**Autonomous floor scrubber-dryer**

**Who and why**
- Cleaning contractors in shops, clinics and offices lack night staff. They want a robot that wets, scrubs and dries hard indoor floors in one pass.
- We sell through dealers, who repair on site with hand tools. Cleaners change brushes, squeegee and blades by hand.

**Work**
- 1,500 machines a year
- Scrubbed path at least 350 mm
- 25 L clean water, 25 L recovered water
- 4 h per charge in an economy setting; 1.4 m/s in transit
- Ramps of 7 per cent with both tanks full

**Size and mass**
- At most 850 mm long and 1,100 mm high, ready to work
- Passes a 700 mm passage; turns round within 1.1 m
- At most 140 kg without water, for van delivery

**Our docking station (fixed)**
- 12 mm water nozzle on the centre line, 611 mm above the floor
- Charging at 35 A, centred 419 mm up: two power contacts 53 mm apart, one above the other; two pilot contacts 68 mm apart, side by side
- Drain tray 70 mm behind the power contacts' faces, 76 mm to the robot's left

**Surroundings**
- 5 to 40 °C, wet floors, detergent, people close by
- A foot, 400 N, on the lowered squeegee mustn't bend anything
- IEC 60335-2-72 and IEC 63327

**Money and workshop**
- Works cost at most €7,000
- We assemble and test cleaning machines. We have no metal welders, and no single tool may cost more than €80,000.

The designer's answer:

**What the building asks**

Full, the machine weighs 127 + 50 = 177 kg. On a 7 per cent ramp that pulls back with 177 × 9.81 × 0.07 = 122 N. I add 35 N for rolling and 25 N for squeegee and brushes, so the drive must push 182 N. The length limit of 850 mm is the hard one: brushes, wheels, battery, 50 L of water and a squeegee all compete for it.

**Two waters in one moulding**

Two separate tanks in a frame need a frame, straps and outer covers. Instead one hollow body is tank, structure and skin. Its hollow holds the clean water, and a well in its middle holds the dirty water. A tunnel beneath takes battery, fan and brush motors.

Injection moulding can't make this closed hollow in one piece, and tools for two large halves would break the tooling limit. Rotational moulding makes it in one, in 6 mm HDPE. The process asks for draft (2 degrees in well and tunnel), round edges and tolerance of 0.5 per cent scatter. The chassis slots therefore point at the tank's middle and give 6 mm of travel.

The dirty side runs under a vacuum of 10 kPa, so six moulded ribs brace the well. Whether they hold at 40 °C, where HDPE creeps, is to be worked out. Four pipes leave its floor through moulded passages with rubber seals instead of welds. Only the inlet pipe is welded through its wall, above the clean water's full level.

**400 mm of scrubbing in a short machine**

One 350 mm disc doesn't fit between wheels 310 mm apart, so it would push them rearward, and its friction would turn the machine aside. Two 200 mm discs ahead of the wheels, 202 mm between centres, sweep 402 mm, and turn against each other, so their torques cancel.

The deck's own weight loads them. Springs would lose force as the bristles wear; weight doesn't. The deck plate is 12.7 mm stainless steel, about 6.5 kg, and brings the deck to 18 kg, or 177 N. A 4.76 mm plate would leave only about 137 N. At a friction of 0.35 and a mean radius of 87 mm, each brush needs 88 × 0.35 × 0.087 = 2.7 N m; its gearmotor gives 3.5 N m.

Four parallel links of 130 mm keep the deck level. A rigid actuator would carry part of the weight or press the brushes down. A wire rope only pulls: it raises the deck 30 mm, then goes slack and leaves 15 mm for wear and uneven floors. The actuator's 500 N faces 177 N.

**Picking the water up again**

The squeegee's blades span 572 mm, wider than the scrubbed path, and it swings 9 degrees each way to follow turns. Wall rollers stand 8.5 mm outside the blades. Raising a solid column of water to the inlet's mouth at 792 mm takes 7.8 kPa; the fan gives 10 kPa at full power. In the economy setting, at a third of its power, it gives about half of that and must lift the water mixed with air, which is to be tested. A level switch stops work when the tank is full, and a float shuts the fan's inlet if the switch fails.

**Driving and turning**

A steered drive wheel needs a steering motor and a tall column where the electronics sit. Two hub motors at the rear, steered by speed difference, and one castor in front need neither. Each motor must give 182 × 0.085 / 2 = 7.7 N m and is rated at 9 N m. Even with half the full machine on one wheel, 868 N at 44.5 mm outside the clamp stresses the flattened axle to about 54 MPa, reckoned without its cable bore.

**A frame without welds**

A welded tube frame is out. The chassis is a 6.35 mm steel sheet with two flanges folded down, thick enough to tap M6 directly. Folded brackets for castor and axle are screwed under it. Laser cutting and bending need no dedicated tools at 1,500 a year, which serves the cost aim. Carbon steel is powder coated or zinc plated; the deck plate, its links and the squeegee's arm, carrier and bands are stainless.

**Four hours on one pack**

The economy setting is budgeted at 380 W, so 4 h needs 1,520 Wh. Its 150 W for the brushes mean less than 270 rpm, where they take 2 × 2.7 × 28.3 = 153 W at the shafts alone. A lithium iron phosphate pack of 25.6 V and 60 Ah holds 1,536 Wh and weighs 15 kg. Lead batteries of that energy weigh about 40 kg and would take the machine to 152 kg. The pack lies low over the axle and slides out rearward.

**The face toward the dock**

Nozzle flap, contacts and dock camera share one steel plate, so their positions don't depend on the moulding. The fill valve's does: its pipe is welded into the tank, and 0.5 per cent of 407 mm is 2 mm. The long contacts are dead away from the dock, because the dock itself feeds the charge relay's coil through the short ones. A motorised valve and straight push-fit pipes drop the dirty water into the tray.

The lidar hangs from a mast whose top is about 1,000 mm above the floor. A plastic mast would trap its 8 W. A cast aluminium one with its cap has about 0.03 m² of free surface, which at 10 W/m²K sheds them at a rise of about 27 K. On a 40 °C day that makes 67 °C, to be checked against the lidar's limit and the standard's for metal within reach.

**Stopping for people**

Near an obstacle the robot slows to 0.2 m/s. Stopping within 8 mm means 2.5 m/s², or 443 N and 19 N m per wheel, just inside the 20 N m peak on the level; down a ramp it takes about 10 mm. That is too far, and relay and brakes need time as well, so near people it slows to 0.05 m/s. If they take 0.05 s, it rolls 3.4 mm down the ramp meanwhile and gains speed to 0.084 m/s. The other 4.6 mm then take 0.77 m/s², and 177 × 0.77 + 122 = 258 N, or 11 N m per wheel. A pressure-sensitive edge, a stop button and a two-channel relay cut the drives while the computer stays on. With the torque off, the parking brakes must make that stop, which is to be tested, timed from the touch on.

**Covers and bought parts**

Bumper and skirts are rotationally moulded, since they are hollow and take knocks. Panels, hood, cowl and small covers are injection moulded, where screw seats and windows come free with the shape. Motors, actuators, pumps, valves, sensors, hoses and battery are bought complete, so dealers can replace them as units with hand tools.

**Leads and hoses**

The electronics stand in a dry bay behind the front panel. Leads to the hood cross a sealed notch in the tank's crest; those to the shoulder cameras run through the side bays. The level switch in the dirty tank stands on a pipe that is dry inside. Deck and hood leads have slack loops.

**Building and serving it**

Chassis, lifts, axle, brush deck and castor come first. The tank is fitted out and leak tested on a bench, then lowered on. Hoses, battery, front frame, dock plate, cowl, hood, bumper and panels follow.

Magnets hold the brushes. At 45 mm high they slide out under the 51 mm skirts once the deck is up. Two knobs and the hose's cuff free the squeegee, and knurled nuts free its blades. The battery needs two door screws and a plug, and both hoses pushed aside, since they stand in the door's way.

**Check against the brief**

- Length: met, 763 mm straight, about 785 mm with the squeegee swung. Height: met, about 1,000 mm.
- Passage of 700 mm: met, 589 mm over the rollers, about 592 mm with the squeegee swung. Turning: met, about 930 mm, but it can't turn round inside that passage.
- Mass: met, 127 kg, and about 132 kg with the 80 Ah battery.
- Scrubbed path: met, 402 mm. The discs stand 2 mm apart, and whether the bristles splay over that strip is to be tested.
- Tanks: met as drawn, 25 L each, but 0.5 per cent in every length shifts that by 0.4 L, so the first tanks must be gauged and their switches set to suit. On a pipe 15 mm shorter, the dirty tank's switch would stop work just under 25 L, less than a litre short; over 0.09 m² of water those 15 mm add 1.35 L. Whether waves then shut the float is to be tested.
- Run time: missed once losses pass 1 per cent, and to be tested. A new pack gives 1,536 / 380 = 4.04 h, with no reserve for losses or ageing, and at the full 730 W it lasts 2.1 h. The pack must hold 80 Ah in the same case of 9.2 L, since the tunnel has no room for a longer one; that gives 2,048 / 380 = 5.4 h when new and adds about 5 kg. It means 223 Wh per litre instead of 167, and whether a maker can supply that has to be checked. At 0.2 L/min, a fifth of the pump's flow, the water lasts about 2 h, so a shift includes a refill.
- Speed: met; 1.4 m/s is 157 rpm at the wheels, and the motors' 200 W at 9 N m reach 212 rpm.
- Ramp: torque met, 7.7 of 9 N m, or 7.9 with the 80 Ah battery. Grip on a wet ramp is to be tested, as is the 8 mm stop on a wet floor.
- Foot on the squeegee: while it is lowered, not yet shown between its castors and missed toward its ends. The castor arms stand it: with the foot in line with one castor, 260 N at 118 mm on the section through the arm's screw holes gives 117 MPa. The carrier is 6.35 mm thick, and its two webs are 14.7 mm wide. They see about 85 MPa in shear, where this steel yields at about 120 MPa; 12.7 mm webs in 4.76 mm sheet would see about 170 MPa. Beside the carrier's swing slot, 140 N at 133 mm gives about 120 MPa in bending, where it yields at about 210 MPa. With the foot in line with a castor, 400 × 0.16 - 260 × 0.16 = 22 N m of twist comes on top, and webs and slot must be reckoned with both. A foot right over a castor puts 372 N on its wheel, 22 mm behind the M8 stem: about 310 MPa at the thread's root. The stem must be of class 8.8, which isn't specified yet. With the foot 250 mm from the middle, beyond one castor, the other lifts. The loaded castor bears 221 N at 160 mm, and the remaining 400 × 0.25 - 221 × 0.16 = 65 N m twists the carrier's neck, 38 mm wide, to about 140 MPa in shear, which bends it. Each end of the bar needs a skid just above the floor. A foot on the raised squeegee is worse, and can still bend the carrier, but the brief asks only for the lowered one.
- Dock: contacts and drain met in position. The 35 A pass a 50 A fuse and a 70 A relay; how warm contacts and leads get is to be measured. The fill valve may lie 2 mm off, so docking is to be tested.
- Changes by hand: met for brushes, squeegee and blades.
- Heat in the closed bay at 40 °C, and both standards: to be tested. So is detergent on the bare aluminium squeegee bar and the polycarbonate tank cover.
- Cost: not costed. The one-piece tank, the folded frame and the bought drives serve it. No mould is quoted yet; those for tank, hood and panels must each stay within €80,000.

The model that follows has neither the 80 Ah battery nor the squeegee's skids yet, and names no class for the castors' stems. These, the open calculations, the tests and the costing come before its release.

design.py (build123d, millimetres) builds the pieces and their assembly, and ends with product, the parts list, where each made piece names the folder of its shop programs. Its other words: bodies: what moves as one, the first standing still; joins: how the copies of a body hold; joints: a tree, each at 0 in the pose drawn; stops: copies that meet at the end of a range; loops: pins that close a linkage; couples: gears, screws, belts and cables; rolls: how it runs on the floor; cables: drawn only; order: each copy with the way it comes from, and how far; show: about six seconds of the product at work; along: threaded on before the wire is fixed; carries: the load of its use; yearly: how many are made in a year; spec: the ratings, loads, sizes and flows of such a product; drives: what moves each axis; tools: tool points with their payload. Part 1 of 6:

FILE: design.py
"""Autonomous floor scrubber-dryer with twin disc brushes. The front is at -x, the robot's left side at -y."""
import math
from functools import cache

from build123d import *
from build123d.topology import SkipClean
from build123d.topology.three_d import BRepOffsetAPI_MakeThickSolid, TopTools_ListOfShape


# ---------------------------------------------------------------- sizes: the skin
DECK_Z = 204  # top of the chassis, underside of the tank body
CREASE_Z, TOP_Z, TOP_EDGE = 797, 876, 8
# Half plans from the rear centre line to the front one
PLAN_LOW = [(315, 0), (308, 85), (282, 166), (235, 221), (160, 248), (60, 266), (-60, 273), (-160, 254), (-224, 216), (-264, 163), (-291, 85), (-300, 0)]
PLAN_CREASE = [(317, 0), (310, 86), (284, 167), (236, 221), (160, 236), (60, 247), (-58, 253), (-152, 237), (-212, 203), (-251, 155), (-277, 82), (-286, 0)]
PLAN_TOP = [(270, 0), (264, 76), (246, 140), (214, 184), (152, 206), (62, 215), (-35, 203), (-105, 173), (-152, 135), (-190, 92), (-222, 48), (-236, 0)]
BASE_STEPS = [(40, 13), (186, 4), (203, -5)]  # bumper and skirts: height, and how far they stand outside the low plan
TANK_WALL, BASE_WALL, PANEL_WALL, SHELL_WALL, THIN_WALL = 6, 4, 3.5, 3, 2
SEAM, BODY_R, BASE_R = 2, 10, 6  # gap round a panel; edge radii of tank body and bumper
SCATTER = 0.005  # of lengths on a rotational moulding: what is screwed to one has slots that point at its datum
EAR_FLOAT = 2  # travel of the slots by which a small piece is screwed to two inserts of a rotational moulding; the screws' heads cover them
# Handle, from the rear centre line forward: x and y of its outer and its inner line; heights of its ridge, its outer and its inner lower edge
HANDLE = [(437, 0, 395, 0, 872, 758, 758), (410, 113, 373, 94, 872, 758, 758), (359, 191, 329, 153, 859, 754, 748), (300, 245, 293, 165, 838, 742, 690),
          (236, 273, 250, 134, 823, 724, 590), (170, 282, 190, 186, 821, 716, 620), (104, 270, 104, 190, 819, 716, 660)]

SIDE_FLOOR = 205  # floor of the bays behind the side panels
SIDE_PANEL = [(-227, 206), (226, 206), (184, 768), (-186, 768)]  # x, z
SIDE_SCREWS = [(-167, 740, 229), (-184, 515, 228), (-204, 231, 226), (161, 740, 231), (175, 515, 235), (185, 231, 239)]  # x, z, seat
SIDE_LIGHT, SIDE_LIGHT_SIZE, SIDE_LIGHT_SEAT, SIDE_LIGHT_RISE, SIDE_LIGHT_SLOPE = (112, 309), (54, 20), 242, 13.5, 10
FRONT_TILT = 3.5
FRONT_FLOOR = Plane((-249, 0, 206), (0, -1, 0), (-math.cos(math.radians(FRONT_TILT)), 0, math.sin(math.radians(FRONT_TILT))))
FRONT_PANEL = [(-172, 0), (172, 0), (196, 593), (-196, 593)]  # on that floor
FRONT_SCREWS = [(159, 52, 15), (173, 311, 14), (181, 552, 14)]  # across, up, seat
MIC_SLOT = (146, 784)  # y, z
FLAP, FLAP_Z, FLAP_X, FLAP_SLITS = (176, 64), 611, -279, (148, 48, 53)
CONTACT_PLATE, CONTACT_Z, CONTACT_X = (150, 86), 419, -287
LONG_CONTACT, SHORT_CONTACT, CONTACT_STEP = (128, 20), (60, 11), (34, 26.5)
LOW_BAY, LOW_BAY_Z, DOCK_CAMERA_Z = (206, 80), 262, 290
CAMERA_NOTCH = ((26, 16), 1.5)  # in the low bay's upper edge: its size and depth
NOSE_HALF, NOSE_Z, DEPTH_WINDOW, DEPTH_Z, CAMERA_Z = 76, 778, (106, 12), 789, 823
HOOD_LINE = [(-129, 900), (-127, 848), (-96, 826), (214, 826), (219, 900)]  # the hood's seam, x, z
HINGE_X, HINGE_Y, HINGE_SEAT = -128, 70, 868
TONGUE_HALF = 118  # the hood runs on to the rear wall over the filler and the detergent bottle
GRIP_X, GRIP_Z, GRIP = 300, 852, (70, 100)  # a cup on the tongue, open below, into which four fingers reach 25 deep
VISOR_Y, VISOR_LEAN = 163, 31  # where the visors' seam leaves the crease, and how it leans in
VISOR_SEAM, NOSE_BLEND = (1.2, 0.6), 12  # the seam's width and depth; the round ridges beside the front camera
SHUT_OFF_LEAN, NOTCH_BEVEL = 3, 35  # of the cowl's edges along which the halves of its mould shut on each other; the slope of the bevel beside the mast
EDGE_BREAK = 0.3  # on cut edges that a hand meets
SHOULDER_LIGHT, SHOULDER_LIGHT_W = [(106, 843), (99, 821)], 12  # ends of the lens, y, z
POD_FACE, POD_DEPTH = (120, 44), 18
POD_AT, POD_LOOK, POD_ALONG = (208, -260, 760), (-0.5, -0.5, -0.7), (88, 14, -72)
BUMPER_END, BUMPER_Z, SKIRT_Z = -164, 63, 51
SKIRT_TAIL = [(160, 51), (184, 80), (226, 139), (226, 210)]  # x, z
BUMPER_SCREWS, BUMPER_WASHER = [(-183, 162), (-183, 107)], 2  # x, z; the washer under each head
POCKET, POCKET_Z, POCKET_X, POCKET_SCREW = (164, 62), 139, -295, 71
BEZEL_ROOT = 0.8  # radius in the inside corners of the pocket's lining
POCKET_BROW = ([(-11, -8), (11, -8), (14, 7), (-14, 7)], 19.5, 11)  # its outline, how far above the sensor its middle lies, and its height
MAST_TILT = 18
MAST_HEAD = Plane((-267, 0, 941), (math.cos(math.radians(MAST_TILT)), 0, -math.sin(math.radians(MAST_TILT))),
                  (math.sin(math.radians(MAST_TILT)), 0, math.cos(math.radians(MAST_TILT))))  # underside of the head, at the lidar
MAST_FRONT, MAST_BACK, MAST_HALF, MAST_HEAD_H, MAST_Z = -232, -202, 29, 42, 877
MAST_BLEND, THROAT_BLEND, CAP_FOOT = 20, 8, 950  # the cap runs over the blend into the mast's back, down to CAP_FOOT
BEACON_AT, STOP_AT = (-15, 0), (51, 149)
POWER_AT, SCREEN_AT, SCREEN = (51, -149), (120, 0), (153, 233)  # the case of a 229 x 149 display module
SUCTION_AT, DRAIN_AT, GAUGE_AT, GAUGE_Z = (345, -135), (319, 153), (266, -211), (222, 650)
DRAIN_MOUTH = (331, 102, 800)  # parked in the handle's loop, above the highest level of the dirty water
REAR_SEAM, REAR_SEAM_SIZE = (216, 625), (3, 0.7)  # the seam round the rear wall: y and z; its width and depth
LEAD_NOTCH = (180, 756)  # x and z at which a pod's lead enters the side bay

# ---------------------------------------------------------------- sizes: rooms moulded into the tank body
BAY_X, BAY = -160, [(148, 100), (136, 821), (76, 920)]  # dry front bay: its back wall, and y and z of its side, which has 1 degree of draft
CORE_DRAFT = 2  # of the tunnel and the well, on which the polyethylene shrinks
TUNNEL, TUNNEL_X, TUNNEL_Z = (560, 304), 80, 426  # room for battery, fan and brush motors, open to the rear
WELL, WELL_X, WELL_Z, WELL_R = (260, 326), 41, 460, 30
WELL_RIB, WELL_RIB_Y, WELL_RIB_TOP = (26, 16), 56, 790  # radius and depth of the ribs that brace its walls against the vacuum
SEAT_Z = HOOD_LINE[2][1] - 1.5  # top of the body under the hood
RIM_Z = SEAT_Z - 2  # rim of the recovery tank, sunk to locate its cover
COVER, COVER_R, GASKET_W, GASKET_T = (324, 390), 50, 9, 4
NOTCH_HALF, NOTCH_Z = 101, 832  # gap in the crest for the hinge bracket and the hood's leads
ARCH_X = -115  # way for hoses and leads from the side bays to the tunnel
RAIL_Y = 221  # outer faces of the chassis' side flanges

# ---------------------------------------------------------------- sizes: running gear
HEAVY, PLATE, MEDIUM, LIGHT, RUBBER = 6.35, 4.76, 3.04, 1.52, 3  # sheet gauges
BEND_R = {HEAVY: 8, PLATE: 6, MEDIUM: 4, LIGHT: 2}
CLEAR = {3: 3.4, 4: 4.5, 5: 5.5, 6: 6.6, 8: 9}
PIN_D, PIN_HOLE, BUSH_D, PIN_END, CLIP_GROOVE = 8, 8.2, 10, 3, 0.75
UNDER_Z, LOCK_WASHER = DECK_Z - HEAVY, 1.3
CHASSIS_REAR, CHASSIS_FRONT = [(311, 58), (290, 146), (262, 162), (228, 162), (228, 200)], [(-237, 157), (-268, 68)]  # cut back round the tank's two outlets
RAIL_X, RAIL_Z = (-195, 186), 90
BODY_BOLTS = [(-175, 182), (42, 182), (212, 182)]
BODY_SLOT, BODY_WASHER, SKIRT_FLOAT = (10, 6), (8.4, 24, 2), 4  # width and travel of the slots under the tank; travel of those for the skirts
SKIRT_SCREWS = [(-120, 150), (25, 140), (160, 176)]  # x, z
RELEASE_X, RELEASE, RELEASE_SCREW, RELEASE_LEVER = 292, (46, 44, 16), (272, 30), 90  # the brakes' hand release, under the rear edge
HARNESS_HOLES, HARNESS_D = [(-125, -125), (-125, 125), (-228, 0), (-226, 110), (-114, -76)], 36
WHEEL_X, WHEEL_Y, WHEEL_D, WHEEL_W = 140, 182.5, 170, 55
AXLE_D, AXLE_FLATS, CLAMP, CLAMP_Y, CLAMP_BOLT = 20, 17, (60, 30, 24), 123, 20
AXLE_SLOT = (AXLE_D + 0.2, AXLE_FLATS / 2 - 0.5)
BRIDGE_X, BRIDGE_HALF, BRIDGE_FOOT = (85, 175), 150, 188
BRIDGE_Z = WHEEL_D / 2 + 0.5 + CLAMP[2]
BRIDGE_SCREWS = [(100, 174), (160, 174)]
CASTOR_X, CASTOR_H, CASTOR_D, CASTOR_LEAD = -211, 100, 75, 18
CASTOR_SCREWS = [(CASTOR_X - 32, 29), (CASTOR_X + 32, 29)]
HAT_X, HAT_IN, HAT_FOOT, HAT_SCREWS = (-258, -136), 44, 87, [(-238, 73), (-165, 73)]  # castor bracket

# ---------------------------------------------------------------- sizes: brush deck
BRUSH_X, BRUSH_Y, BRUSH_D, BRISTLE_Z, DISC_Z = -36, 101, 200, 30, 44
DISH_Z, SOCKET_H = 30, 15  # the brush's socket is sunk in a dish: at 45 high, it slides out under the skirts once the deck is up
TUFT_D, TUFT_ROWS, TUFT_COUNT, BRUSH_HOLES = 6.5, (79.5, 87, 94.5), 64, 8  # each tuft stands in a blind hole of the disc's thick rim
BRUSH_HEX, HUB_H, HUB_SEAT, SHAFT_D, MAGNET_R, KEEPER_BORE = 44, 19.05, DISH_Z + PLATE, 14, 15, 20
PLATE_Z, PLATE_T, PLATE_R, PLATE_REAR = 72, 12.7, 104, 50  # its thickness brings the deck to the 18 kg that load the brushes
PLATE_TOP = PLATE_Z + PLATE_T
BRUSH_MOTOR, BRUSH_MOTOR_PCD, MOTOR_SEAT, NOZZLE_R = (90, 180), 74, 40.5, 58
GUARD_ANGLES, GUARD_Z = (75, 185), 50
LINK_X, LINK_Z, LINK, LINK_OUT, DECK_LIFT = -150, (126, 166), 130, 42.5, 30
LINK_DROP = math.degrees(math.asin(DECK_LIFT / 2 / LINK))
POST_X, POST, POST_SCREW, EYE_X = LINK_X + LINK * math.cos(math.radians(LINK_DROP)), (25, 73, 79), 22, 40
POST_THREAD = 14
POST_Z = [z - DECK_LIFT / 2 for z in LINK_Z]
# Lift unit, along its channel: tail pin, rod eye of an actuator without stroke, pulley; heights of the rod and of the pulley
LIFT_TAIL, LIFT_HOME, LIFT_PULLEY, LIFT_L, LIFT_IN, ROD_H, PULLEY_H, PULLEY_D = 12, 70, 194, 220, 25.4, 46, 32, 34
HAUL, SLACK = (DECK_LIFT, 25), (15, 10)  # deck and squeegee: from the working place in to one end switch, and out to the other, so that brushes and blades follow the floor and wear
STROKES = [haul + slack for haul, slack in zip(HAUL, SLACK)]
LIFT_EYES, CLEVIS = [LIFT_HOME + stroke + haul for stroke, haul in zip(STROKES, HAUL)], (13.6, 16, 4.4)  # width, height and slot of the rod's fork
LIFT_SCREWS, ROPE_R, ROPE_D, LIFT_H = [(70, 9), (100, 9)], ROD_H - PULLEY_H, 2, ROD_H + 12
GUARD_GAP = 0.6  # a third pin stands this close to the pulley's rim, so that a slack rope stays in its groove
GUARD_STEP = (PULLEY_D / 2 + GUARD_GAP + PIN_D / 2) * math.sqrt(0.5)
LIFT_PINS = [(LIFT_TAIL, ROD_H), (LIFT_PULLEY, PULLEY_H), (LIFT_PULLEY + GUARD_STEP, PULLEY_H + GUARD_STEP)]
LIFTS = [(-155, 0, DECK_Z), (56, 0, BRIDGE_Z + PLATE)]

# ---------------------------------------------------------------- sizes: squeegee
BAR_HALF, BAR_Z, BAR_T = 286, 33, 25.4
BAR_TOP = BAR_Z + BAR_T
REAR_ARC, FRONT_ARC = (335, 644), (293, 1068)  # x at the middle, radius
BAND_Z, BAND_SCREW_Z, NOTCH = 12, 46, (6, 6)
REAR_STUDS, FRONT_STUDS, FRONT_PEGS = (55, 165, 274), (45, 135), (200, 243)  # y; knurled nuts hold the bands, so that a blade is changed by hand
ROLLER_AT, ROLLER_D, ROLLER_Z = (270, 263), 63, (72, 98)  # the rollers stand 8.5 outside the blades, and clear the skirts when the squeegee is up and swung
TRAIL_AT, TRAIL_D, TRAIL_LEAD, TRAIL_H, ARM_Z, ARM_SCREWS = (393, 160), 50, 22, 70, 91, [(297, 150), (297, 170)]
ARM_W, ARM_TOE, ARM_RISE_X = 50, 12, 319  # each castor arm rises at 45 degrees, and bears a foot on the bar, 400 N
SPIGOT_X, SPIGOT_D, CUFF_Z, KNOB_AT = 314, 38, 108, (310, 75)
YOKE_PIVOT, YOKE_X, ROPE_PIN, SQUEEGEE_STROKE = (100, 78), (88, 266), (254, 74), HAUL[1]
SWING_X, SWING_STOP, SWING = 175, 58, 9
YOKE_FLOOR = BAR_TOP - 1 - PLATE
SQUEEGEE_LIFT = math.degrees(SQUEEGEE_STROKE / (ROPE_PIN[0] - YOKE_PIVOT[0]))
FORK_SCREWS = [(YOKE_PIVOT[0], 33)]
GRIPS = {"Bracket pin": 2 * (HAT_IN + PLATE) + 0.8, "Link pin": 2 * LINK_OUT + 0.8, "Lift pin": 2 * (LIFT_IN + MEDIUM) + 0.8, "Swing pin": PLATE + HEAVY + 3}

# ---------------------------------------------------------------- sizes: water, air and electrics
BATTERY, BATTERY_X, TRAY_H, STRAP_Y = (170, 260, 208), 160, 50, 147
TRAY_TOP, MAT, MAT_T = DECK_Z + MEDIUM, (BATTERY[0] - 10, BATTERY[1] - 6, 10), 1
BATTERY_Z, BATTERY_REAR, BATTERY_PLAY = TRAY_TOP + MAT_T, BATTERY_X + BATTERY[0] / 2, 3
BATTERY_GRIP, BATTERY_GRIP_Z, COVER_H = (110, 60, 32), 44, MAT_T + BATTERY[2] + BATTERY_PLAY  # width, height and depth of the pack's sunk handles
BATTERY_PAD, BATTERY_PAD_X = (20, 40, 4.5), 96  # three in the cover take up the pack's play over its last 30 mm
BUFFER, BUFFERS, BUFFER_SQUEEZE = (25, 40), [(95, 240), (95, 392)], 2
DOOR_X, DOOR_HALF, DOOR_SCREW = BATTERY_REAR + BUFFER[1] - BUFFER_SQUEEZE, 148, (300, 45)
BATTERY_PLUG, PLUG_AT, PLUG_SUNK, KEY_HOLE, CHARGE_HOLE = (36, 56, 28), (-72, 318), 12, 24, 28  # its width, height and how far it stands off the pack; y and z
FAN_AT, FAN_Z, FAN_LUG_R, ISOLATOR_H = (-40, 0), TUNNEL_Z - 6, 84, 20
EXHAUST_WAY, EXHAUST_R, EXHAUST_D, EXHAUST_Z = Vector(1, 0).rotate(Axis.Z, -40), 110, 38, FAN_Z - 26
EXHAUST_AT = tuple(Vector(*FAN_AT) + EXHAUST_WAY * EXHAUST_R)[:2]
CAGE_BORE, CAGE_COLLAR = 46, 18
STANDPIPE, STANDPIPE_Z, FLOAT_X, FLOAT_D, FLOAT_RISE, FLOAT_SEAT, CAGE_D = (40, 3), (TUNNEL_Z - 4, 796), 40, 60, 42, 42, 90
CAGE_DUCT, DEMISTER_T = (80, 18), 6  # width and height of the duct from the float's seat to the standpipe
WATER_PIPE, LEAD_PIPE = (25, 2.5), (16, 2)
DRAIN_PIPE_AT, DRAIN_PIPE_Z, HOSE_D, HOSE_LAP = (44, 105), (234, WELL_Z), 32, 28
DOCK_PIPE_AT, DOCK_PIPE_Z, DOCK_VALVE_Z, DOCK_RUN_Z, DOCK_LINK = (-10, -108), (372, WELL_Z), 355, 155, 74  # the dock's drain: straight pipes in push-fit elbows
ELBOW_D, ELBOW_STOP, ELBOW_LEG = 36, 16, 40
PUSH_FIT = WATER_PIPE[0] - 0.08
DOCK_DROP = HARNESS_HOLES[-1]
DOCK_WAY, DOCK_OUTLET = (Vector(*DOCK_DROP) - Vector(*DOCK_PIPE_AT)).normalized(), (DOCK_DROP[0] - DOCK_LINK - 2 * ELBOW_STOP, DOCK_DROP[1])  # the dock's tray lies under the outlet
PASSAGE_GAP, PASSAGE_DRAFT, PIPE_SEAL_FLANGE = 4.5, 1, (5, 2)  # round each pipe that leaves the recovery tank downward
SENSOR_PIPE_AT, SENSOR_PIPE_Z = (-30, 118), (STANDPIPE_Z[0], 753)  # dry inside; the full switch sits on its top
INLET_PIPE, INLET_X, INLET_Z, CUFF_X = (38, 3), (152, 320), 715, 307
RISER_X, MOUTH, BAG = 116, (40, -120, 792), (72, 170)  # the inlet's mouth lies level, above the highest water; diameter and height of the debris bag
MOUTH_WAY = (Vector(*MOUTH[:2]) - Vector(RISER_X, SUCTION_AT[1])).normalized()
GASKET_INSIDE = (COVER[0] - 2 * GASKET_W, COVER[1] - 2 * GASKET_W - 4, COVER_R - GASKET_W)
FILL_X, DRIP_AT = (-252, BAY_X + 10), (62, 587)  # ends of the fill pipe, on the flap's centre; y and z of the funnel's drain
FILL_THREAD = (22, 1.5, 12)  # M22 x 1.5 of the fill valve, and its length
FILLER_AT, FILLER_HOLE, FILLER_THREAD = (247, 50), 56, (58, 4)
SLEEVE_AT, SLEEVE, SLEEVE_Z, BOTTLE = (248, -50), (75, 3), (530, SEAT_Z + 2), (67, 284)  # the detergent bottle stands in a dry sleeve under the hood
CONDUIT_AT, CONDUIT_Z = (120, -215), (760, SEAT_Z + 1)  # for the detergent's tube, down to the left bay
PUMP_AT, VALVE_AT, DOSER_AT = (-20, 350), (-55, 440), (20, 530)  # x, z
OUTLET_AT, BALANCE_Z = (244, 183), 181  # an outlet in the floor of each leg of the clean tank, and the tube that joins them
LEVELS = [(-30, 250), (-30, 590)]  # clean water low, and full at 25 L, which lies below the fill pipe
OVERFLOW_AT, OVERFLOW_PORT = (-30, 640), (20, 36)  # x, z in the right bay; how far its elbow's port stands out and down
FRAME_X, FRAME_HALF, DOCK_GAP = BAY_X - MEDIUM, 139, 70  # front face of the equipment frame
DOCK_X = FRAME_X - DOCK_GAP - MEDIUM  # front face of the dock plate
FRAME_SLOT, FRAME_BUSH, FOOT_FLOAT = (11, 8), (9, 18, MEDIUM + 0.2, 1.6), 5  # the tank slides behind the frame: width and travel of the slots; shank, flange and their lengths
FRAME_SCREWS, FOOT_SCREW, PILLARS = [(126, 470), (123, 720), (48, 802)], (-190, 128), [(112, 340), (112, 545), (112, 755)]  # y, z; of the foot's screw x, y
COWL_STUD, MAST_SCREW, FUNNEL_EAR, HOLDER_EAR, LINER_SCREW = (92, 787), (-217, 17), 98, 86, 88
FRAME_NECK, BRACKET_STUDS, THERMAL_PAD, SHELF_GAP = 64, [(20, 846), (52, 846)], 1, 3.3
FRAME_HEAD = [(FRAME_HALF - 8, 818), (110, 856), (110, HINGE_SEAT)]  # the frame walls the bay off up to the cowl: y, z
HOOD_LEADS, HOOD_LEAD_Z, ENTRY = [(70, 3), (77, 4), (84, 3), (91, 5)], NOTCH_Z + 9, (34, 11)  # y and diameter of each lead; the slot that they pass
MAST_CABLE, LIFT_LEAD_Z, LEAD_HOLE = (MAST_SCREW[0], 0), 240, 14
# Cased units: the plate that carries each, its middle y and z; width, height and depth
UNITS = {"Traction driver": (FRAME_X, -40, 298, 96, 76, 34), "Contactor": (FRAME_X, 68, 298, 40, 44, 52),
         "Charge fuse": (FRAME_X, 74, 364, 24, 40, 30), "Charge relay": (FRAME_X, 74, 420, 30, 32, 34),
         "Computer": (FRAME_X, 0, 505, 170, 116, 54), "Speaker": (FRAME_X, 88, 680, 44, 48, 26), "Safety relay": (FRAME_X, 0, 768, 80, 36, 24),
         "Main fuse": (DOOR_X, -8, 318, 24, 48, 30), "Main switch": (DOOR_X, 62, 318, 44, 44, 32), "Charge socket": (DOOR_X, 0, 238, 36, 36, 24),
         "Radio": (DOCK_X, 0, 520, 80, 48, 20), "Microphone array": (DOCK_X, 0, 738, 140, 20, 10)}
BOARDS = {"Power board": (-26, 391, 140, 84), "Control board": (-24, 685, 150, 100)}  # middle y and z; width, height
BOARD_LIFT, BOARD_T = 12 - MEDIUM, 1.6
# Where each lead plugs in, across and up from the board's middle as seen from the front
PLUGS = {
    "Power board": {"contactor": (-60, -2), "battery": (60, 14), "return": (60, -20), "fan": (-38, -34), "right brush": (-2, -34), "left brush": (34, -34),
                    "fuse": (-52, 33), "computer": (-34, 33), "control": (48, 33), "radio": (14, 38), "sense": (62, -3)},
    "Control board": {**{name: (67, 34 - 13.6 * k) for k, name in enumerate(("pump", "feed valve", "low level", "full level", "left light", "doser"))},
                      **{name: (-67, 34 - 13.6 * k) for k, name in enumerate(("squeegee lift", "right light", "deck lift", "range", "sense", "contactor"))},
                      **{name: (50 - 20 * k, 42) for k, name in enumerate(("left shoulder", "well level", "beacon", "safety", "power", "right shoulder"))},
                      **{name: (u, -42) for name, u in (("battery", 56), ("traction", 42), ("supply", 20), ("drain valve", 0), ("pilot", -24), ("computer", -42))},
                      "rails": (-33, -8)}}
FRAME_WINDOWS = {"Low trim": ((104, 34), (75, 234)), "High trim": ((26, 58), (116, 381))}  # width and height; y and z

X, Y, Z = Vector(1, 0, 0), Vector(0, 1, 0), Vector(0, 0, 1)
UP = (Align.CENTER, Align.CENTER, Align.MIN)
DOWN = (Align.CENTER, Align.CENTER, Align.MAX)
SIDES = (-1, 1)
PITCH = {3: 0.5, 4: 0.7, 5: 0.8, 6: 1, 8: 1.25}
PIPE_THREAD, WIDE_THREAD = (13.16, 1.337), (20.96, 1.814)  # G1/4, G1/2


# ---------------------------------------------------------------- shape helpers
def join(shapes, mode=Mode.ADD):
    """Adds to the piece in hand without merging faces, which is slow on lofted ones."""
    with SkipClean():
        for shape in shapes if isinstance(shapes, list) else [shapes]:
            add(shape, mode=mode, clean=False)


def remove(shapes):
    join(shapes, Mode.SUBTRACT)


def remove_together(shapes):
    """In one cut, for shapes that don't meet one another."""
    with SkipClean():
        add(shapes, mode=Mode.SUBTRACT, clean=False)


def drill(spots):
    """Holes given by mouth, way, diameter and depth, which don't meet one another."""
    remove_together([rod(point - way, way, d, depth + 1) for point, way, d, depth in spots])


def keep(shape):
    join(shape, Mode.INTERSECT)


def grown(solid, by):
    """The solid with every face moved outward, and round edges where the faces part."""
    maker = BRepOffsetAPI_MakeThickSolid()
    maker.MakeThickSolidByJoin(solid.wrapped, TopTools_ListOfShape(), by, 0.001)
    faces = sorted(Solid(maker.Shape()).faces(), key=lambda face: sorted(tuple(round(c, 2) for c in corner) for corner in face.vertices()))
    result = Solid(Shell(faces))
    return result if result.volume > 0 else Solid(result.wrapped.Reversed())


def at(point, way=Z, across=None):
    """A place whose z axis points the given way."""
    return Plane(point, x_dir=across, z_dir=way).location


def facing_front(x, z=0):
    return Plane((x, 0, z), -Y, -X)


def rect(w, h, x=0, y=0):
    return [(x - w / 2, y - h / 2), (x + w / 2, y - h / 2), (x + w / 2, y + h / 2), (x - w / 2, y + h / 2)]


def both(points):
    """The points and their mirror images across the centre plane."""
    return [(p[0], s * p[1], *p[2:]) for s in SIDES for p in points]


def block(x0, x1, y0, y1, z0, z1):
    return Solid.make_box(x1 - x0, y1 - y0, z1 - z0, Plane((x0, y0, z0)))


def rod(point, way, d, length):
    return Solid.make_cylinder(d / 2, length, Plane(point, z_dir=way))


def taper(point, way, d0, d1, length):
    return Solid.make_cone(d0 / 2, d1 / 2, length, Plane(point, z_dir=way))


def oval(point, way, d0, d1, length, slide):
    """A taper drawn out both ways by the vector slide."""
    ends = []
    for along, d in ((0, d0), (length, d1)):
        with BuildSketch(Plane(point + way * along, slide, way), mode=Mode.PRIVATE) as end:
            SlotCenterToCenter(2 * slide.length, d)
        ends.append(end.sketch.face().outer_wire())
    return Solid.make_loft(ends, ruled=True)


def crystal(faces, inset=0):
    """The convex solid behind faces given as (point, outward normal), each moved in by inset."""
    solid = block(-1500, 1500, -1500, 1500, -1000, 2000)
    for point, normal in faces:
        n = Vector(normal).normalized()
        solid = solid.split(Plane(Vector(point) - n * inset, z_dir=n), keep=Keep.BOTTOM)
    return solid


def eased(solid, radius):
    """The solid with all its edges rounded: as a moulding's hollow, it leaves no notch between the walls."""
    return solid.fillet(radius, solid.edges()) if radius else solid


def cup(floor, outline, depth, draft, corner, root, grow=0):
    """A drafted, rounded prism on a convex outline, opening along the floor's normal. grow moves floor and sides outward."""
    faces = [((0, 0, 0), -Z), ((0, 0, depth - grow), Z)]
    for a, b in zip(outline, outline[1:] + outline[:1]):
        out = Vector(b[1] - a[1], a[0] - b[0], 0).normalized()
        faces.append(((*a, 0), out - Z * math.tan(math.radians(draft))))
    solid = crystal(faces, -grow)
    solid = solid.fillet(max(corner + grow, 0.5), [e for e in solid.edges() if abs(e.tangent_at().Z) > 0.1])
    if root and root + grow > 0.4:
        solid = solid.fillet(root + grow, solid.faces().sort_by(Axis.Z)[0].edges())
    return solid.transform_shape(floor.reverse_transform)


def closed_spline(points, edges=1):
    """A smooth loop through the points, in so many edges."""
    loop, n = [*points, *points[:2]], len(points) // edges
    way = lambda j: (loop[j + 1] - points[j - 1]) / 2
    return Wire([Edge.make_spline(loop[j:j + n + 1], [way(j), way(j + n)], parameters=list(range(n + 1)), scale=False) for j in range(0, len(points), n)])


def tangents(ring):
    return [((ring[(j + 1) % len(ring)] - p).normalized() + (p - ring[j - 1]).normalized()).normalized() for j, p in enumerate(ring)]


def plan(half, z, out=0):
    """A level ring through a half plan and its mirror image, moved outward by out."""
    ring = [Vector(x, y, z) for x, y in half + [(x, -y) for x, y in half[-2:0:-1]]]
    return [p + t.cross(Z) * out for p, t in zip(ring, tangents(ring))]


def between(low, high, z):
    return [a + (b - a) * ((z - a.Z) / (b.Z - a.Z)) for a, b in zip(low, high)]


def tower(rings, inset=0):
    """A ruled loft through level rings, with every face moved in by inset."""
    moved = []
    for k, ring in enumerate(rings):
        moved.append([])
        for j, (p, t) in enumerate(zip(ring, tangents(ring))):
            below = t.cross(p - rings[k - 1][j]).normalized() if k else -Z
            above = t.cross(rings[k + 1][j] - p).normalized() if k < len(rings) - 1 else Z
            moved[-1].append(p - (below + above) * (inset / (1 + below.dot(above))))
    return Solid.make_loft([closed_spline(ring) for ring in moved], ruled=True)


def smooth(rows, steps):
    """More rows between the given ones, on a Catmull-Rom curve."""
    ends = [[2 * a - b for a, b in zip(rows[0], rows[1])], *rows, [2 * a - b for a, b in zip(rows[-1], rows[-2])]]
    out = []
    for k in range(len(rows) - 1):
        for t in (i / steps for i in range(steps)):
            out.append([b + t * (c - a + t * (2 * a - 5 * b + 4 * c - d + t * (3 * (b - c) + d - a))) / 2 for a, b, c, d in zip(*ends[k:k + 4])])
    return out + [list(rows[-1])]


def drums(*steps, on=(0, 0), mode=Mode.ADD):
    """Upright cylinders (diameter, from, to) on the piece in hand."""
    for d, z0, z1 in steps:
        add(rod((*on, z0), Z, d, z1 - z0), mode=mode)


def holes(points, way, d, depth):
    add([rod(p, way, d, depth) for p in points], mode=Mode.SUBTRACT)


def slots(points, way, along, width, travel, depth):
    for p in points:
        with BuildSketch(Plane(p, along, way)) as slot:
            SlotCenterToCenter(travel, width)
        extrude(slot.sketch, depth, mode=Mode.SUBTRACT)


def tapped(points, way, d, depth):
    """Blind threads, each with its core hole three pitches deeper."""
    holes(points, way, d, depth)
    holes(points, way, d - PITCH[d], depth + 3 * PITCH[d])


def level(points, z):
    return [(p[0], p[1], z) for p in points]


def ring_of(radius, count, start=0, about=(0, 0)):
    return [(about[0] + radius * math.cos(a), about[1] + radius * math.sin(a)) for a in (math.radians(start + 360 * k / count) for k in range(count))]


def mirrored(half):
    """A closed outline from its half at +y."""
    return [p for p in half if p[1]] + [(x, -y) for x, y in half[::-1] if y]


def outline(plane, points, corner=0):
    with BuildSketch(plane) as sketch:
        Polygon(*points, align=None)
        if corner:
            fillet(sketch.vertices(), corner)
    return sketch.sketch


def spun(*points):
    """Revolves a half section (radius, height) about z."""
    revolve(outline(Plane.XZ, points), Axis.Z)


def folded(plane, path, thick):
    """The section of a bent sheet: the path follows one face, and the metal lies to its left."""
    path = [Vector(*p) for p in path]
    lefts = [Z.cross(b - a).normalized() for a, b in zip(path, path[1:])]
    steps = [lefts[0], *((m + n) / (1 + m.dot(n)) for m, n in zip(lefts, lefts[1:])), lefts[-1]]
    other = [p + step * thick for p, step in zip(path, steps)]
    with BuildSketch(plane) as section:
        Polygon(*path, *other[::-1], align=None)
        for k in range(1, len(path) - 1):
            inner, outer = (other[k], path[k]) if lefts[k - 1].cross(lefts[k]).Z > 0 else (path[k], other[k])
            fillet(section.vertices().sort_by_distance(inner)[0], BEND_R[thick])
            fillet(section.vertices().sort_by_distance(outer)[0], BEND_R[thick] + thick)
    return section.sketch


def hat(half_in, floor, top, foot, thick):
    """The path of a top-hat section that hangs under the height top."""
    out = half_in + thick
    return [(-foot, top - thick), (-out, top - thick), (-out, floor), (out, floor), (out, top - thick), (foot, top - thick)]


def piped(points, radius, d, bore):
    """A tube along straight runs and round bends."""
    with BuildPart() as tube:
        with BuildLine() as path:
            FilletPolyline(*points, radius=radius)
        with BuildSketch(Plane(points[0], z_dir=Vector(points[1]) - Vector(points[0]))):
            Circle(d / 2)
            Circle(bore / 2, mode=Mode.SUBTRACT)
        sweep(path=path.wire())
    return tube.part


def mirror_y(part):
    return part.mirror(Plane.XZ)


# ---------------------------------------------------------------- the skin, from which body and covers are cut
LOW, CREASE, TOP = plan(PLAN_LOW, DECK_Z), plan(PLAN_CREASE, CREASE_Z), plan(PLAN_TOP, TOP_Z)
POD_NORMAL = Vector(POD_LOOK).normalized()
POD = Plane(POD_AT, Vector(POD_ALONG) - POD_NORMAL * POD_NORMAL.dot(Vector(POD_ALONG)), -POD_NORMAL)  # the left pod's face; z points into the body


def flipped(plane):
    """The same plane on the other side of the robot."""
    return Plane(*(Vector(v.X, -v.Y, v.Z) for v in (plane.origin, plane.x_dir, plane.z_dir)))


@cache
def skin(inset=0):
    solid = tower([LOW, CREASE, TOP], inset)
    return solid.fillet(TOP_EDGE - inset, solid.faces().sort_by(Axis.Z)[-1].edges())


@cache
def wall_skin(inset=0):
    """The upright wall alone, carried on past the panels' edges."""
    return tower([between(LOW, CREASE, 120), between(LOW, CREASE, 880)], inset)


@cache
def brow_skin(inset=0):
    """The sloping front shoulders; their top falls 2 degrees to the front, for draft."""
    solid = tower([between(CREASE, TOP, 760), between(CREASE, TOP, 895)], inset)
    return solid & crystal([((BAY_X, 0, TOP_Z), (-0.035, 0, 1)), ((BAY_X + 40, 0, 0), X)], inset)


@cache
def base_skin(inset=0):
    return tower([plan(PLAN_LOW, z, out) for z, out in BASE_STEPS], inset)


def side_outline(side, grow, floor=SIDE_FLOOR):
    """The room of a side panel, or with grow the bay that it closes."""
    plane = Plane((0, side * floor, 0), -side * X, side * Y)
    (x0, z0), (x1, _), (x2, z1), (x3, _) = SIDE_PANEL
    drop = 60 / (z1 - z0)
    corners = [(x0 + (x0 - x3) * drop + 1, z0 - 60), (x1 + (x1 - x2) * drop - 1, z0 - 60), (x2 - 1, z1 - 2), (x3 + 1, z1 - 2)]
    corners = [(-side * x, z) for x, z in corners][::-side]
    return plane, [(x + math.copysign(grow, x), z + grow) for x, z in corners]


def hood_room(grow):
    """All that lies above the hood's seam."""
    with BuildPart() as room:
        with BuildSketch(Plane.XZ) as line:
            Polygon(*HOOD_LINE, align=None)
            fillet(line.vertices().group_by(Axis.Y)[1], 30)
            fillet(line.vertices().sort_by_distance((*HOOD_LINE[2], 0))[0], 8)
            fillet(line.vertices().sort_by_distance((*HOOD_LINE[3], 0))[0], 12)
            offset(amount=grow)
        extrude(amount=300, both=True)
        add(cup(Plane((270, 0, HOOD_LINE[3][1])), rect(200, 2 * TONGUE_HALF), 74, 3, 4, 6, grow))
    return room.part


def hinge_pockets(grow):
    return [cup(Plane((HINGE_X, s * HINGE_Y, HINGE_SEAT)), rect(68, 68), 20, 3, 4, 1, grow) for s in SIDES]


def pod_shape(plane, inset=0, depth=POD_DEPTH):
    return cup(plane, rect(*POD_FACE), depth, 4, 7, 4, -inset)


# Tank body and handle are each drawn one edge radius small and then grown, which rounds all their outside edges.
@cache
def handle_core():
    """The loop of the handle, whose ends sink into the body's shoulders."""
    r, sections = BODY_R, []
    for x, y, u, v, ridge, chin, keel in smooth([(x, -y, u, -v, *rest) for x, y, u, v, *rest in HANDLE[:0:-1]] + HANDLE, 3):
        outer, across = Vector(x, y), Vector(u - x, v - y)
        inner = across.length - r
        corners = [(inner, keel + r), (r + 11, chin + r), (r, CREASE_Z), (r + 11, ridge - r), (inner, ridge - r)]
        sections.append(Wire.make_polygon([outer + across.normalized() * depth + Z * z for depth, z in corners]))
    return (Solid.make_loft(sections) & crystal([(seat.origin, seat.z_dir) for seat in POD_SEATS], r)).solid()


def capsule(d, length, edge=None):
    """A round bar from z = 0 whose far end is domed, or has a rounded edge."""
    r, edge = d / 2, edge or d / 2
    with BuildPart() as bar:
        with BuildSketch(Plane.XZ):
            with BuildLine():
                Polyline(*([(r - edge, length)] if edge < r else []), (0, length), (0, 0), (r, 0), (r, length - edge))
                RadiusArc((r, length - edge), (r - edge, length), -edge)
            make_face()
        revolve(axis=Axis.Z)
    return bar.part


def well_ribs():
    """Two up each long wall of the recovery tank, and one up each short one."""
    r, deep = WELL_RIB
    ribs, rib = [], capsule(2 * r, WELL_RIB_TOP - WELL_Z + 10).split(Plane.YZ, keep=Keep.BOTTOM)
    for out, half, aside in [*((X * s, WELL[0] / 2, t * WELL_RIB_Y) for s in SIDES for t in SIDES), *((Y * s, WELL[1] / 2, 0) for s in SIDES)]:
        up = (Z + out * math.tan(math.radians(CORE_DRAFT))).normalized()
        foot = Vector(WELL_X, 0, WELL_Z) + out * (half + r - deep) + Z.cross(out) * aside - up * 10
        ribs.append(at(foot, up, out - up * out.dot(up)) * rib)
    return ribs


@cache
def body_core():
    """Its rooms open downward, but for the recovery tank and the hood's seat."""
    r = BODY_R
    with BuildPart() as core:
        join(tower([LOW, CREASE, TOP], r))
        keep(crystal([(FRONT_FLOOR.origin, FRONT_FLOOR.z_dir)], r))
        remove(block(-300, HINGE_X + 20, -300, 300, HINGE_SEAT - r, 900))
        remove([cup(facing_front(BAY_X), [*BAY, *((-y, z) for y, z in BAY[::-1])], 160, 0, 10, 3, r),
                cup(Plane((TUNNEL_X, 0, TUNNEL_Z), X, -Z), rect(*TUNNEL), 260, CORE_DRAFT, 16, 6, r),
                cup(Plane((ARCH_X, 0, DECK_Z + 36), X, -Z), rect(50, 600), 70, 5, 14, 12, r),
                cup(Plane((HINGE_X, 0, NOTCH_Z)), rect(140, 2 * NOTCH_HALF), 70, 2, 4, 3, r),
                cup(Plane((WELL_X, 0, RIM_Z)), rect(COVER[0] + 6, COVER[1] + 6), 70, 3, COVER_R + 3, 2, r),
                cup(Plane((WELL_X, 0, WELL_Z)), rect(*WELL), 400, CORE_DRAFT, WELL_R, 15, r),
                hood_room(1.5 + r), *(cup(*side_outline(s, SEAM), 90, 1, 22 + SEAM, 3, r) for s in SIDES)])
    return core.part.solids().sort_by(SortBy.VOLUME)[-1]


@cache
def body_form():
    """The tank body as its mould shapes it; hollow, it is the clean water tank."""
    with BuildPart() as form:
        join([grown(body_core(), BODY_R), grown(handle_core(), BODY_R)])
        plain, ribs = form.part.solid().shell(), well_ribs()
        join(ribs)
    roots = [e for e in form.edges() if any(rib.shell().distance_to(e @ 0.5) < 0.001 for rib in ribs) and plain.distance_to(e @ 0.5) < 0.001]
    return form.part.solid().fillet(BODY_R, roots)


def wall_place(x, y, z):
    """The plane that touches the body's wall next to a point; its x axis is level."""
    wall = skin().faces().sort_by(SortBy.AREA)[-1]
    point = wall.distance_to_with_closest_points((x, y, z))[1]
    normal = wall.normal_at(point)
    return Plane(point, Z.cross(normal), normal)


def in_bay(x, z, side=-1):
    """A place on the floor of a side bay, with z pointing outward."""
    return Plane((x, side * SIDE_FLOOR, z), X * -side, Y * side)


# ---------------------------------------------------------------- the tank body and what is set into its walls
PODS = [POD, flipped(POD)]
POD_SEATS = [Plane(p.origin + p.z_dir * POD_DEPTH, p.x_dir, -p.z_dir) for p in PODS]
POD_SCREW, BAY_EAR, HINGE_HOLE = 28, 28, 18
CLIP_SEATS = {"Suction hose": wall_place(305, -95, 480), "Drain hose": wall_place(300, 112, 600), "Level tube": wall_place(268, -187, 290)}
GAUGE_WAY = Vector(-0.8, 0.6, 0)
FAN_LUGS = ring_of(FAN_LUG_R, 3, 0, FAN_AT)
BAY_UNITS = [in_bay(*spot) for spot in (PUMP_AT, VALVE_AT, DOSER_AT)]
# Places with z pointing out of the wall: closed-end inserts by thread, and threaded sockets
INSERTS = {
    4: [*(in_bay(x, z, s).location for s in SIDES for x, z, _ in SIDE_SCREWS),
        *(FRONT_FLOOR.location * Pos(s * across, up) for s in SIDES for across, up, _ in FRONT_SCREWS),
        *(p.location * Pos(s * POD_SCREW, 0) for p in POD_SEATS for s in SIDES),
        *(p.location * Pos(0, s * BAY_EAR) for p in BAY_UNITS for s in SIDES),
        *(p.location for p in CLIP_SEATS.values())],
    6: [*(at((BAY_X, s * y, z), -X) for s in SIDES for y, z in FRAME_SCREWS),
        *(at((x, y, TUNNEL_Z), -Z) for x, y in FAN_LUGS)],
    8: [at((x, y, DECK_Z), -Z) for x, y in both(BODY_BOLTS)]}
INSERT_D, INSERT_END, INSERT_L, SKIRT_INSERT = {4: 7, 6: 10, 8: 12}, {4: 1.5, 6: 1.5, 8: 2.5}, 17, 12
KNURL = 0.4  # an insert's knurl is this much wider than its pocket, and is left undrawn
BOSS_EXTRA, BOSS_FOOT, BOSS_LEAN = 0.1, {7: 1, 10: 1, 12: 1.5}, 0.7  # the foot by the insert's diameter
BOSS_WALL = TANK_WALL + BOSS_EXTRA
SOCKET_HOLE, WIDE_HOLE, SOCKET_RISE, SEAL_T, ELBOW_HOLE, ELBOW_TAIL = 20, 28, 6, 1.5, 18, 12
SWITCH_STEM, STRETCH = 9, 1.06  # of the recovery tank's switch; how far a rubber cuff or seal is stretched
LEVEL_SEATS, OUTLET_SEATS = [in_bay(x, z).location for x, z in LEVELS], [at((x, y, DECK_Z), -Z, X) for x, y in both([OUTLET_AT])]
SOCKET_SEATS, OVERFLOW_SEAT = [*LEVEL_SEATS, *OUTLET_SEATS], in_bay(*OVERFLOW_AT, 1).location
UPRIGHT_PIPES = {  # size, place, ends
    "Standpipe": (STANDPIPE, FAN_AT, STANDPIPE_Z), "Drain pipe": (WATER_PIPE, DRAIN_PIPE_AT, DRAIN_PIPE_Z), "Dock pipe": (WATER_PIPE, DOCK_PIPE_AT, DOCK_PIPE_Z),
    "Sensor pipe": (LEAD_PIPE, SENSOR_PIPE_AT, SENSOR_PIPE_Z), "Conduit": (LEAD_PIPE, CONDUIT_AT, CONDUIT_Z)}
WELL_PIPES, PASSAGE_L = {name: row for name, row in UPRIGHT_PIPES.items() if row[2][1] < SEAT_Z}, WELL_Z - TUNNEL_Z


def passage_d(pipe_d, rise):
    """The bore of a moulded passage, so far above the tunnel's roof."""
    return pipe_d + 2 * (PASSAGE_GAP + (PASSAGE_L / 2 - rise) * math.tan(math.radians(PASSAGE_DRAFT)))


def passages(wall=0):
    """Tubes moulded through the clean tank, from the tunnel to the floor of the recovery tank: no seam parts the two waters. Each pipe sits in its own in a rubber sleeve"""
    return [taper(Vector(*spot, TUNNEL_Z - 1), Z, passage_d(size[0], -1) + 2 * wall, passage_d(size[0], PASSAGE_L) + 2 * wall, PASSAGE_L + 1) for size, spot, _ in WELL_PIPES.values()]


def drilling(place, d, depth):
    """A hole into the face at a place: mouth, way, diameter, depth."""
    plane = Plane(place)
    return plane.origin, -plane.z_dir, d, depth


def pockets(inserts):
    """Blind pockets for the inserts, formed by round-nosed pins: no hole passes the wall."""
    return [at(mouth - way, way) * capsule(d, length + 1) for mouth, way, d, length in inserts]


def bosses(inserts, wall):
    """The melt closes over each pin of the mould, a little thicker than on the flats."""
    thick = wall + BOSS_EXTRA
    return [at(mouth, way) * capsule(d + 2 * thick, length + thick) for mouth, way, d, length in inserts]


BODY_INSERTS = [drilling(p, INSERT_D[d], INSERT_L) for d, places in INSERTS.items() for p in places]


def body_holes():
    through = TANK_WALL + 4
    return [*(drilling(p, SOCKET_HOLE, through) for p in SOCKET_SEATS),
            *((Vector(*GAUGE_AT, z), GAUGE_WAY, ELBOW_HOLE, 34) for z in GAUGE_Z),
            drilling(OVERFLOW_SEAT, WIDE_HOLE, through + 6),
            (Vector(*CONDUIT_AT, SEAT_Z), -Z, LEAD_PIPE[0], SEAT_Z - CONDUIT_Z[0]),
            *((Vector(*spot, SEAT_Z), -Z, d, d / 2) for spot, d in ((FILLER_AT, FILLER_HOLE), (SLEEVE_AT, SLEEVE[0]))),
            (Vector(BAY_X, 0, FLAP_Z), X, WATER_PIPE[0], through + 6),
            (Vector(CUFF_X, SUCTION_AT[1], INLET_Z), -X, INLET_PIPE[0], CUFF_X - INLET_X[0])]


@cache
def body_outside():
    """The body with the seam on its rear wall."""
    (y, z), (width, depth) = REAR_SEAM, REAR_SEAM_SIZE
    side = wall_place(SIDE_PANEL[1][0] + 18, y, (DECK_Z + z) / 2)
    faces = [(side.origin, side.x_dir), (flipped(side).origin, flipped(side).x_dir), ((0, 0, z), Z), ((340, 0, 0), X), ((200, 0, 0), -X)]
    with BuildPart() as seam:
        for inset, mode in ((0, Mode.ADD), (width, Mode.SUBTRACT)):
            field = crystal(faces[:3], inset) & crystal(faces[3:], -inset)
            join(field.fillet(12 - inset, field.edges().group_by(Axis.Z)[-1].sort_by(Axis.Y)[::3]), mode)
        remove([wall_skin(depth), block(0, 400, -300, 300, -300, DECK_Z + BODY_R + 2)])
    with BuildPart() as form:
        join(body_form())
        remove(seam.part)
    return form.part

@cache
def body_hollow():
    """The melt fills the corner at each boss's foot, and the crevice where the two foremost lean on the bay's walls."""
    feet = [taper(mouth + way * (TANK_WALL - 1), way, d + 2 * (BOSS_WALL + BOSS_FOOT[d] + 1), d + 2 * (BOSS_WALL - 1), BOSS_FOOT[d] + 2) for mouth, way, d, _ in BODY_INSERTS]
    foremost = sorted(BODY_INSERTS, key=lambda insert: insert[0].X)[:2]
    leaning = [(mouth - Y * math.copysign(BOSS_LEAN, mouth.Y), *rest) for mouth, *rest in foremost]
    with BuildPart() as hollow:
        join(grown(body_form(), -TANK_WALL))
        for lumps in (bosses(BODY_INSERTS, TANK_WALL), passages(BOSS_WALL), feet, bosses(leaning, TANK_WALL)):
            remove_together(lumps)
    return hollow.part


@cache
def make_tank_body():
    with BuildPart() as body:
        join(body_outside())
        remove(body_hollow())
        remove_together(pockets(BODY_INSERTS) + passages())
        drill(body_holes())
    return body.part


def pipe(size, length):
    with BuildPart() as tube:
        drums((size[0], 0, length))
        drums((size[0] - 2 * size[1], 0, length), mode=Mode.SUBTRACT)
    return tube.part


def upright_pipe(name):
    size, _, (foot, top) = UPRIGHT_PIPES[name]
    return pipe(size, top - foot)


def pipe_place(name):
    _, spot, (foot, _) = UPRIGHT_PIPES[name]
    return Pos(*spot, foot)


def make_standpipe():
    return upright_pipe("Standpipe")


def make_drain_pipe():
    return upright_pipe("Drain pipe")


def make_dock_pipe():
    return upright_pipe("Dock pipe")


def make_sensor_pipe():
    return upright_pipe("Sensor pipe")


def make_conduit():
    return upright_pipe("Conduit")


@cache
def make_dock_link():
    return pipe(WATER_PIPE, DOCK_LINK)


def make_downpipe():
    return pipe(WATER_PIPE, DOCK_VALVE_Z - DOCK_RUN_Z - 2 * ELBOW_STOP)


def make_fill_pipe():
    """Leads the dock's water from the funnel into the tank, without a joint in the electronics' bay."""
    d, pitch, length = FILL_THREAD
    with BuildPart() as tube:
        add(pipe(WATER_PIPE, FILL_X[1] - FILL_X[0]))
        drums((d, 0, length + 2 * pitch), (d - pitch, 0, length + 4 * pitch), mode=Mode.SUBTRACT)
    return tube.part


def make_bottle_sleeve():
    return pipe(SLEEVE, SLEEVE_Z[1] - SLEEVE_Z[0])


def make_sleeve_floor():
    with BuildPart() as floor:
        drums((SLEEVE[0], -TANK_WALL, 0))
    return floor.part


def make_inlet_pipe():
    return pipe(INLET_PIPE, INLET_X[1] - INLET_X[0])


# ---------------------------------------------------------------- bumper and skirts, rotationally moulded
BUMPER_INSIDE = [(0, RAIL_Y), (-198, RAIL_Y), (-243, 160), (-275, 70)]
EDGE_SCREWS = [(round(p.X), round(p.Y)) for p in plan(PLAN_LOW, 0, -4)[9:11]]


def bumper_inside(grow):
    with BuildPart() as room:
        with BuildSketch():
            Polygon(*mirrored(BUMPER_INSIDE), align=None)
            fillet(vertices(), 8)
            offset(amount=grow)
        extrude(amount=300)
    return room.part


@cache
def bumper_form():
    r = BASE_R
    with BuildPart() as core:
        join(base_skin(r))
        keep(block(-400, BUMPER_END - 1.5 - r, -300, 300, BUMPER_Z + r, 300))
        remove([bumper_inside(r), cup(facing_front(POCKET_X, POCKET_Z), rect(*POCKET), 40, 6, 28, 1, r)])
    return grown(core.part.solid(), r)


BUMPER_INSERTS, SHORT_INSERT = [*(at((POCKET_X, s * POCKET_SCREW, POCKET_Z), -X) for s in SIDES), *(at((x, y, BUMPER_Z), -Z) for x, y in both(EDGE_SCREWS))], 9
BUMPER_PINS = [drilling(place, INSERT_D[4], SHORT_INSERT) for place in BUMPER_INSERTS]


def bumper_holes():
    ends = [(Vector(x, s * 265, z), Y * -s) for s in SIDES for x, z in BUMPER_SCREWS]
    return [*((p, way, CLEAR[6], 50) for p, way in ends), *((p, way, 18, 265 - RAIL_Y - BASE_WALL - 6) for p, way in ends),
            (Vector(POCKET_X, 0, POCKET_Z), X, 16.5, 30)]


def bumper_hollow():
    with BuildPart() as hollow:
        join(grown(bumper_form(), -BASE_WALL))
        remove(bosses(BUMPER_PINS, BASE_WALL))
    return hollow.part


@cache
def make_bumper():
    with BuildPart() as bumper:
        join(bumper_form())
        remove(bumper_hollow())
        remove_together(pockets(BUMPER_PINS))
        drill(bumper_holes()[:4])
        drill(bumper_holes()[4:])
    return bumper.part


def skirt_form(inset=0):
    """The right skirt."""
    with BuildPart() as form:
        with BuildSketch(Plane.XZ.offset(-RAIL_Y - inset)):
            Polygon((BUMPER_END + 1.5, 210), (BUMPER_END + 1.5, SKIRT_Z), *SKIRT_TAIL, align=None)
            fillet(vertices().filter_by(lambda v: v.X > 0 and v.Y < 200), 20)
            if inset:
                offset(amount=-inset)
        extrude(amount=100, dir=Y)
        keep(base_skin(inset))
    return form.part


def skirt_inserts(side):
    return [(Vector(x, side * RAIL_Y, z), Y * side, INSERT_D[6], SKIRT_INSERT) for x, z in SKIRT_SCREWS]


def skirt_hollow():
    with BuildPart() as hollow:
        join(skirt_form(BASE_WALL))
        remove(bosses(skirt_inserts(1), BASE_WALL))
    return hollow.part


@cache
def make_right_skirt():
    with BuildPart() as skirt:
        join(skirt_form())
        remove(skirt_hollow())
        remove(pockets(skirt_inserts(1)))
    return skirt.part


def make_left_skirt():
    return mirror_y(make_right_skirt())


# ---------------------------------------------------------------- injection-moulded covers
def window(plane, size, corner, depth=60, draft=1):
    """An opening that widens from the plane along its normal."""
    return cup(plane, rect(*size), depth, draft, corner, 0)


def from_front(x, y, z):
    return Plane((x, y, z), Y, X)


def counterbore(seat, way, slide, grow=0):
    return oval(seat + way * grow, -way, 8.6 + 2 * grow, 9.2 + 2 * grow, 16, slide)


def screw_boss(seat, way, length, slide):
    """A boss from a sunk screw seat to the floor that it stands on, with a slot for the screw."""
    join(oval(seat - way * 14, way, 14, 10, length + 14, slide))
    remove([counterbore(seat, way, slide), oval(seat - way, way, 5, 5.6, length + 2, slide)])


def side_slide(seat):
    """How far an insert may lie off its place, seen from the middle of the side panel."""
    return Vector(seat.X, 0, seat.Z - (SIDE_PANEL[0][1] + SIDE_PANEL[2][1]) / 2) * SCATTER


def front_slide(seat):
    """The same from the foot of the front panel, which takes its height from the chassis, as the dock's fittings do."""
    across, up, _ = FRONT_FLOOR.to_local_coords(seat)
    return (FRONT_FLOOR.x_dir * across + FRONT_FLOOR.y_dir * up) * SCATTER


SIDE_SEATS = [Vector(x, -seat, z) for x, z, seat in SIDE_SCREWS]
FRONT_SEATS = [FRONT_FLOOR.from_local_coords((s * across, up, seat)) for s in SIDES for across, up, seat in FRONT_SCREWS]
LIGHT_SEAT = Plane((SIDE_LIGHT[0], -SIDE_LIGHT_SEAT, SIDE_LIGHT[1]), X, -Y)


@cache
def make_left_panel():
    plane, corners = side_outline(-1, 0)
    w, h = SIDE_LIGHT_SIZE
    with BuildPart() as panel:
        join(cup(plane, corners, 90, 3, 22, 0))
        remove(wall_skin(PANEL_WALL))
        remove(block(-300, 300, -300, 0, 0, SIDE_PANEL[0][1]))
        join(window(LIGHT_SEAT, (w + 5, h + 5), 12, 28))  # collar for the lens
        remove(window(Plane(LIGHT_SEAT.origin - Y * 30, X, Y), (w - 0.6, h - 0.6), 9.3, 31))
        for seat in SIDE_SEATS:
            screw_boss(seat, Y, -seat.Y - SIDE_FLOOR, side_slide(seat))
        remove(taper((LEAD_NOTCH[0], -SIDE_FLOOR, LEAD_NOTCH[1]), -Y, 8, 7, 50))
        keep(wall_skin())
    return panel.part


def make_right_panel():
    return mirror_y(make_left_panel())


LENS_FACE = Plane((0, 0, SIDE_LIGHT_RISE), (1, 0, -math.tan(math.radians(SIDE_LIGHT_SLOPE))), (math.tan(math.radians(SIDE_LIGHT_SLOPE)), 0, 1))


def side_lens_shape(inset=0):
    w, h = SIDE_LIGHT_SIZE
    return cup(Plane((0, 0, 30), X, -Z), rect(w - 0.9, h - 0.9), 34, 1, 9.2, 0, -inset).split(LENS_FACE.offset(-inset), keep=Keep.BOTTOM)


@cache
def make_side_lens():
    (w, h), hollow = SIDE_LIGHT_SIZE, side_lens_shape(THIN_WALL)
    with BuildPart() as lens:
        add(side_lens_shape())
        extrude(outline(Plane.XY, rect(w + 5, h + 5), 12), amount=-2)  # flange, glued to the collar
        split(bisect_by=Plane.XY.offset(-2))
        add(hollow.fillet(THIN_WALL / 2, hollow.faces().sort_by(Axis.Z)[-1].edges()), mode=Mode.SUBTRACT)
    return lens.part


def front_face(inset=0):
    scoop = crystal([((-272, 0, NOSE_Z), (0.83, 0, -0.56)), *(((-285, s * (NOSE_HALF + 1), 0), (0.05, s, 0)) for s in SIDES), ((0, 0, 900), Z), ((-330, 0, 0), -X)], -inset)
    with BuildPart() as face:
        join(wall_skin(inset))
        remove(scoop)
    return face.part


def dock_window(size, z, corner, y=0):
    """A window in the front panel, square to its floor."""
    mouth = Vector(-290, y, z) + FRONT_FLOOR.z_dir * 15
    return window(Plane(mouth, Y, -FRONT_FLOOR.z_dir), size, corner, 70)


def camera_notch(grow=0):
    size, depth = CAMERA_NOTCH
    return dock_window(size, LOW_BAY_Z + LOW_BAY[1] / 2, 2) - wall_skin(depth + grow)


@cache
def make_front_panel():
    with BuildPart() as panel:
        join(cup(FRONT_FLOOR, [(x, y - 10 * (y == 0)) for x, y in FRONT_PANEL], 120, 3, 1, 0))
        remove(front_face(PANEL_WALL))
        remove(block(-400, 0, -300, 300, 0, SIDE_PANEL[0][1]))
        remove(block(-400, 0, -300, 300, CREASE_Z, 900))
        remove(dock_window((2 * NOSE_HALF + 9, 60), NOSE_Z + 28, 3))  # notch for the cowl's nose
        for (w, h), z, corner in ((FLAP, FLAP_Z, 22), (CONTACT_PLATE, CONTACT_Z, 8), (LOW_BAY, LOW_BAY_Z, 4)):
            remove(dock_window((w + 3.5, h + 3.5), z, corner))
        remove(camera_notch())
        for s in SIDES:
            remove(dock_window((10, 3), MIC_SLOT[1], 1.2, s * MIC_SLOT[0]))  # microphone slot
        for seat in FRONT_SEATS:
            screw_boss(seat, -FRONT_FLOOR.z_dir, FRONT_FLOOR.to_local_coords(seat).Z, front_slide(seat))
        keep(front_face())
    return panel.part


def hood_face(inset=0):
    with BuildPart() as face:
        join([skin(inset), cup(Plane((GRIP_X, 0, GRIP_Z), X, -Z), rect(*GRIP), 40, 3, 14, 9, -inset)])
        remove(hinge_pockets(inset))
    return face.part


HOOD_BOLTS = [(HINGE_X + HINGE_HOLE, s * HINGE_Y + t * HINGE_HOLE) for s in SIDES for t in SIDES]
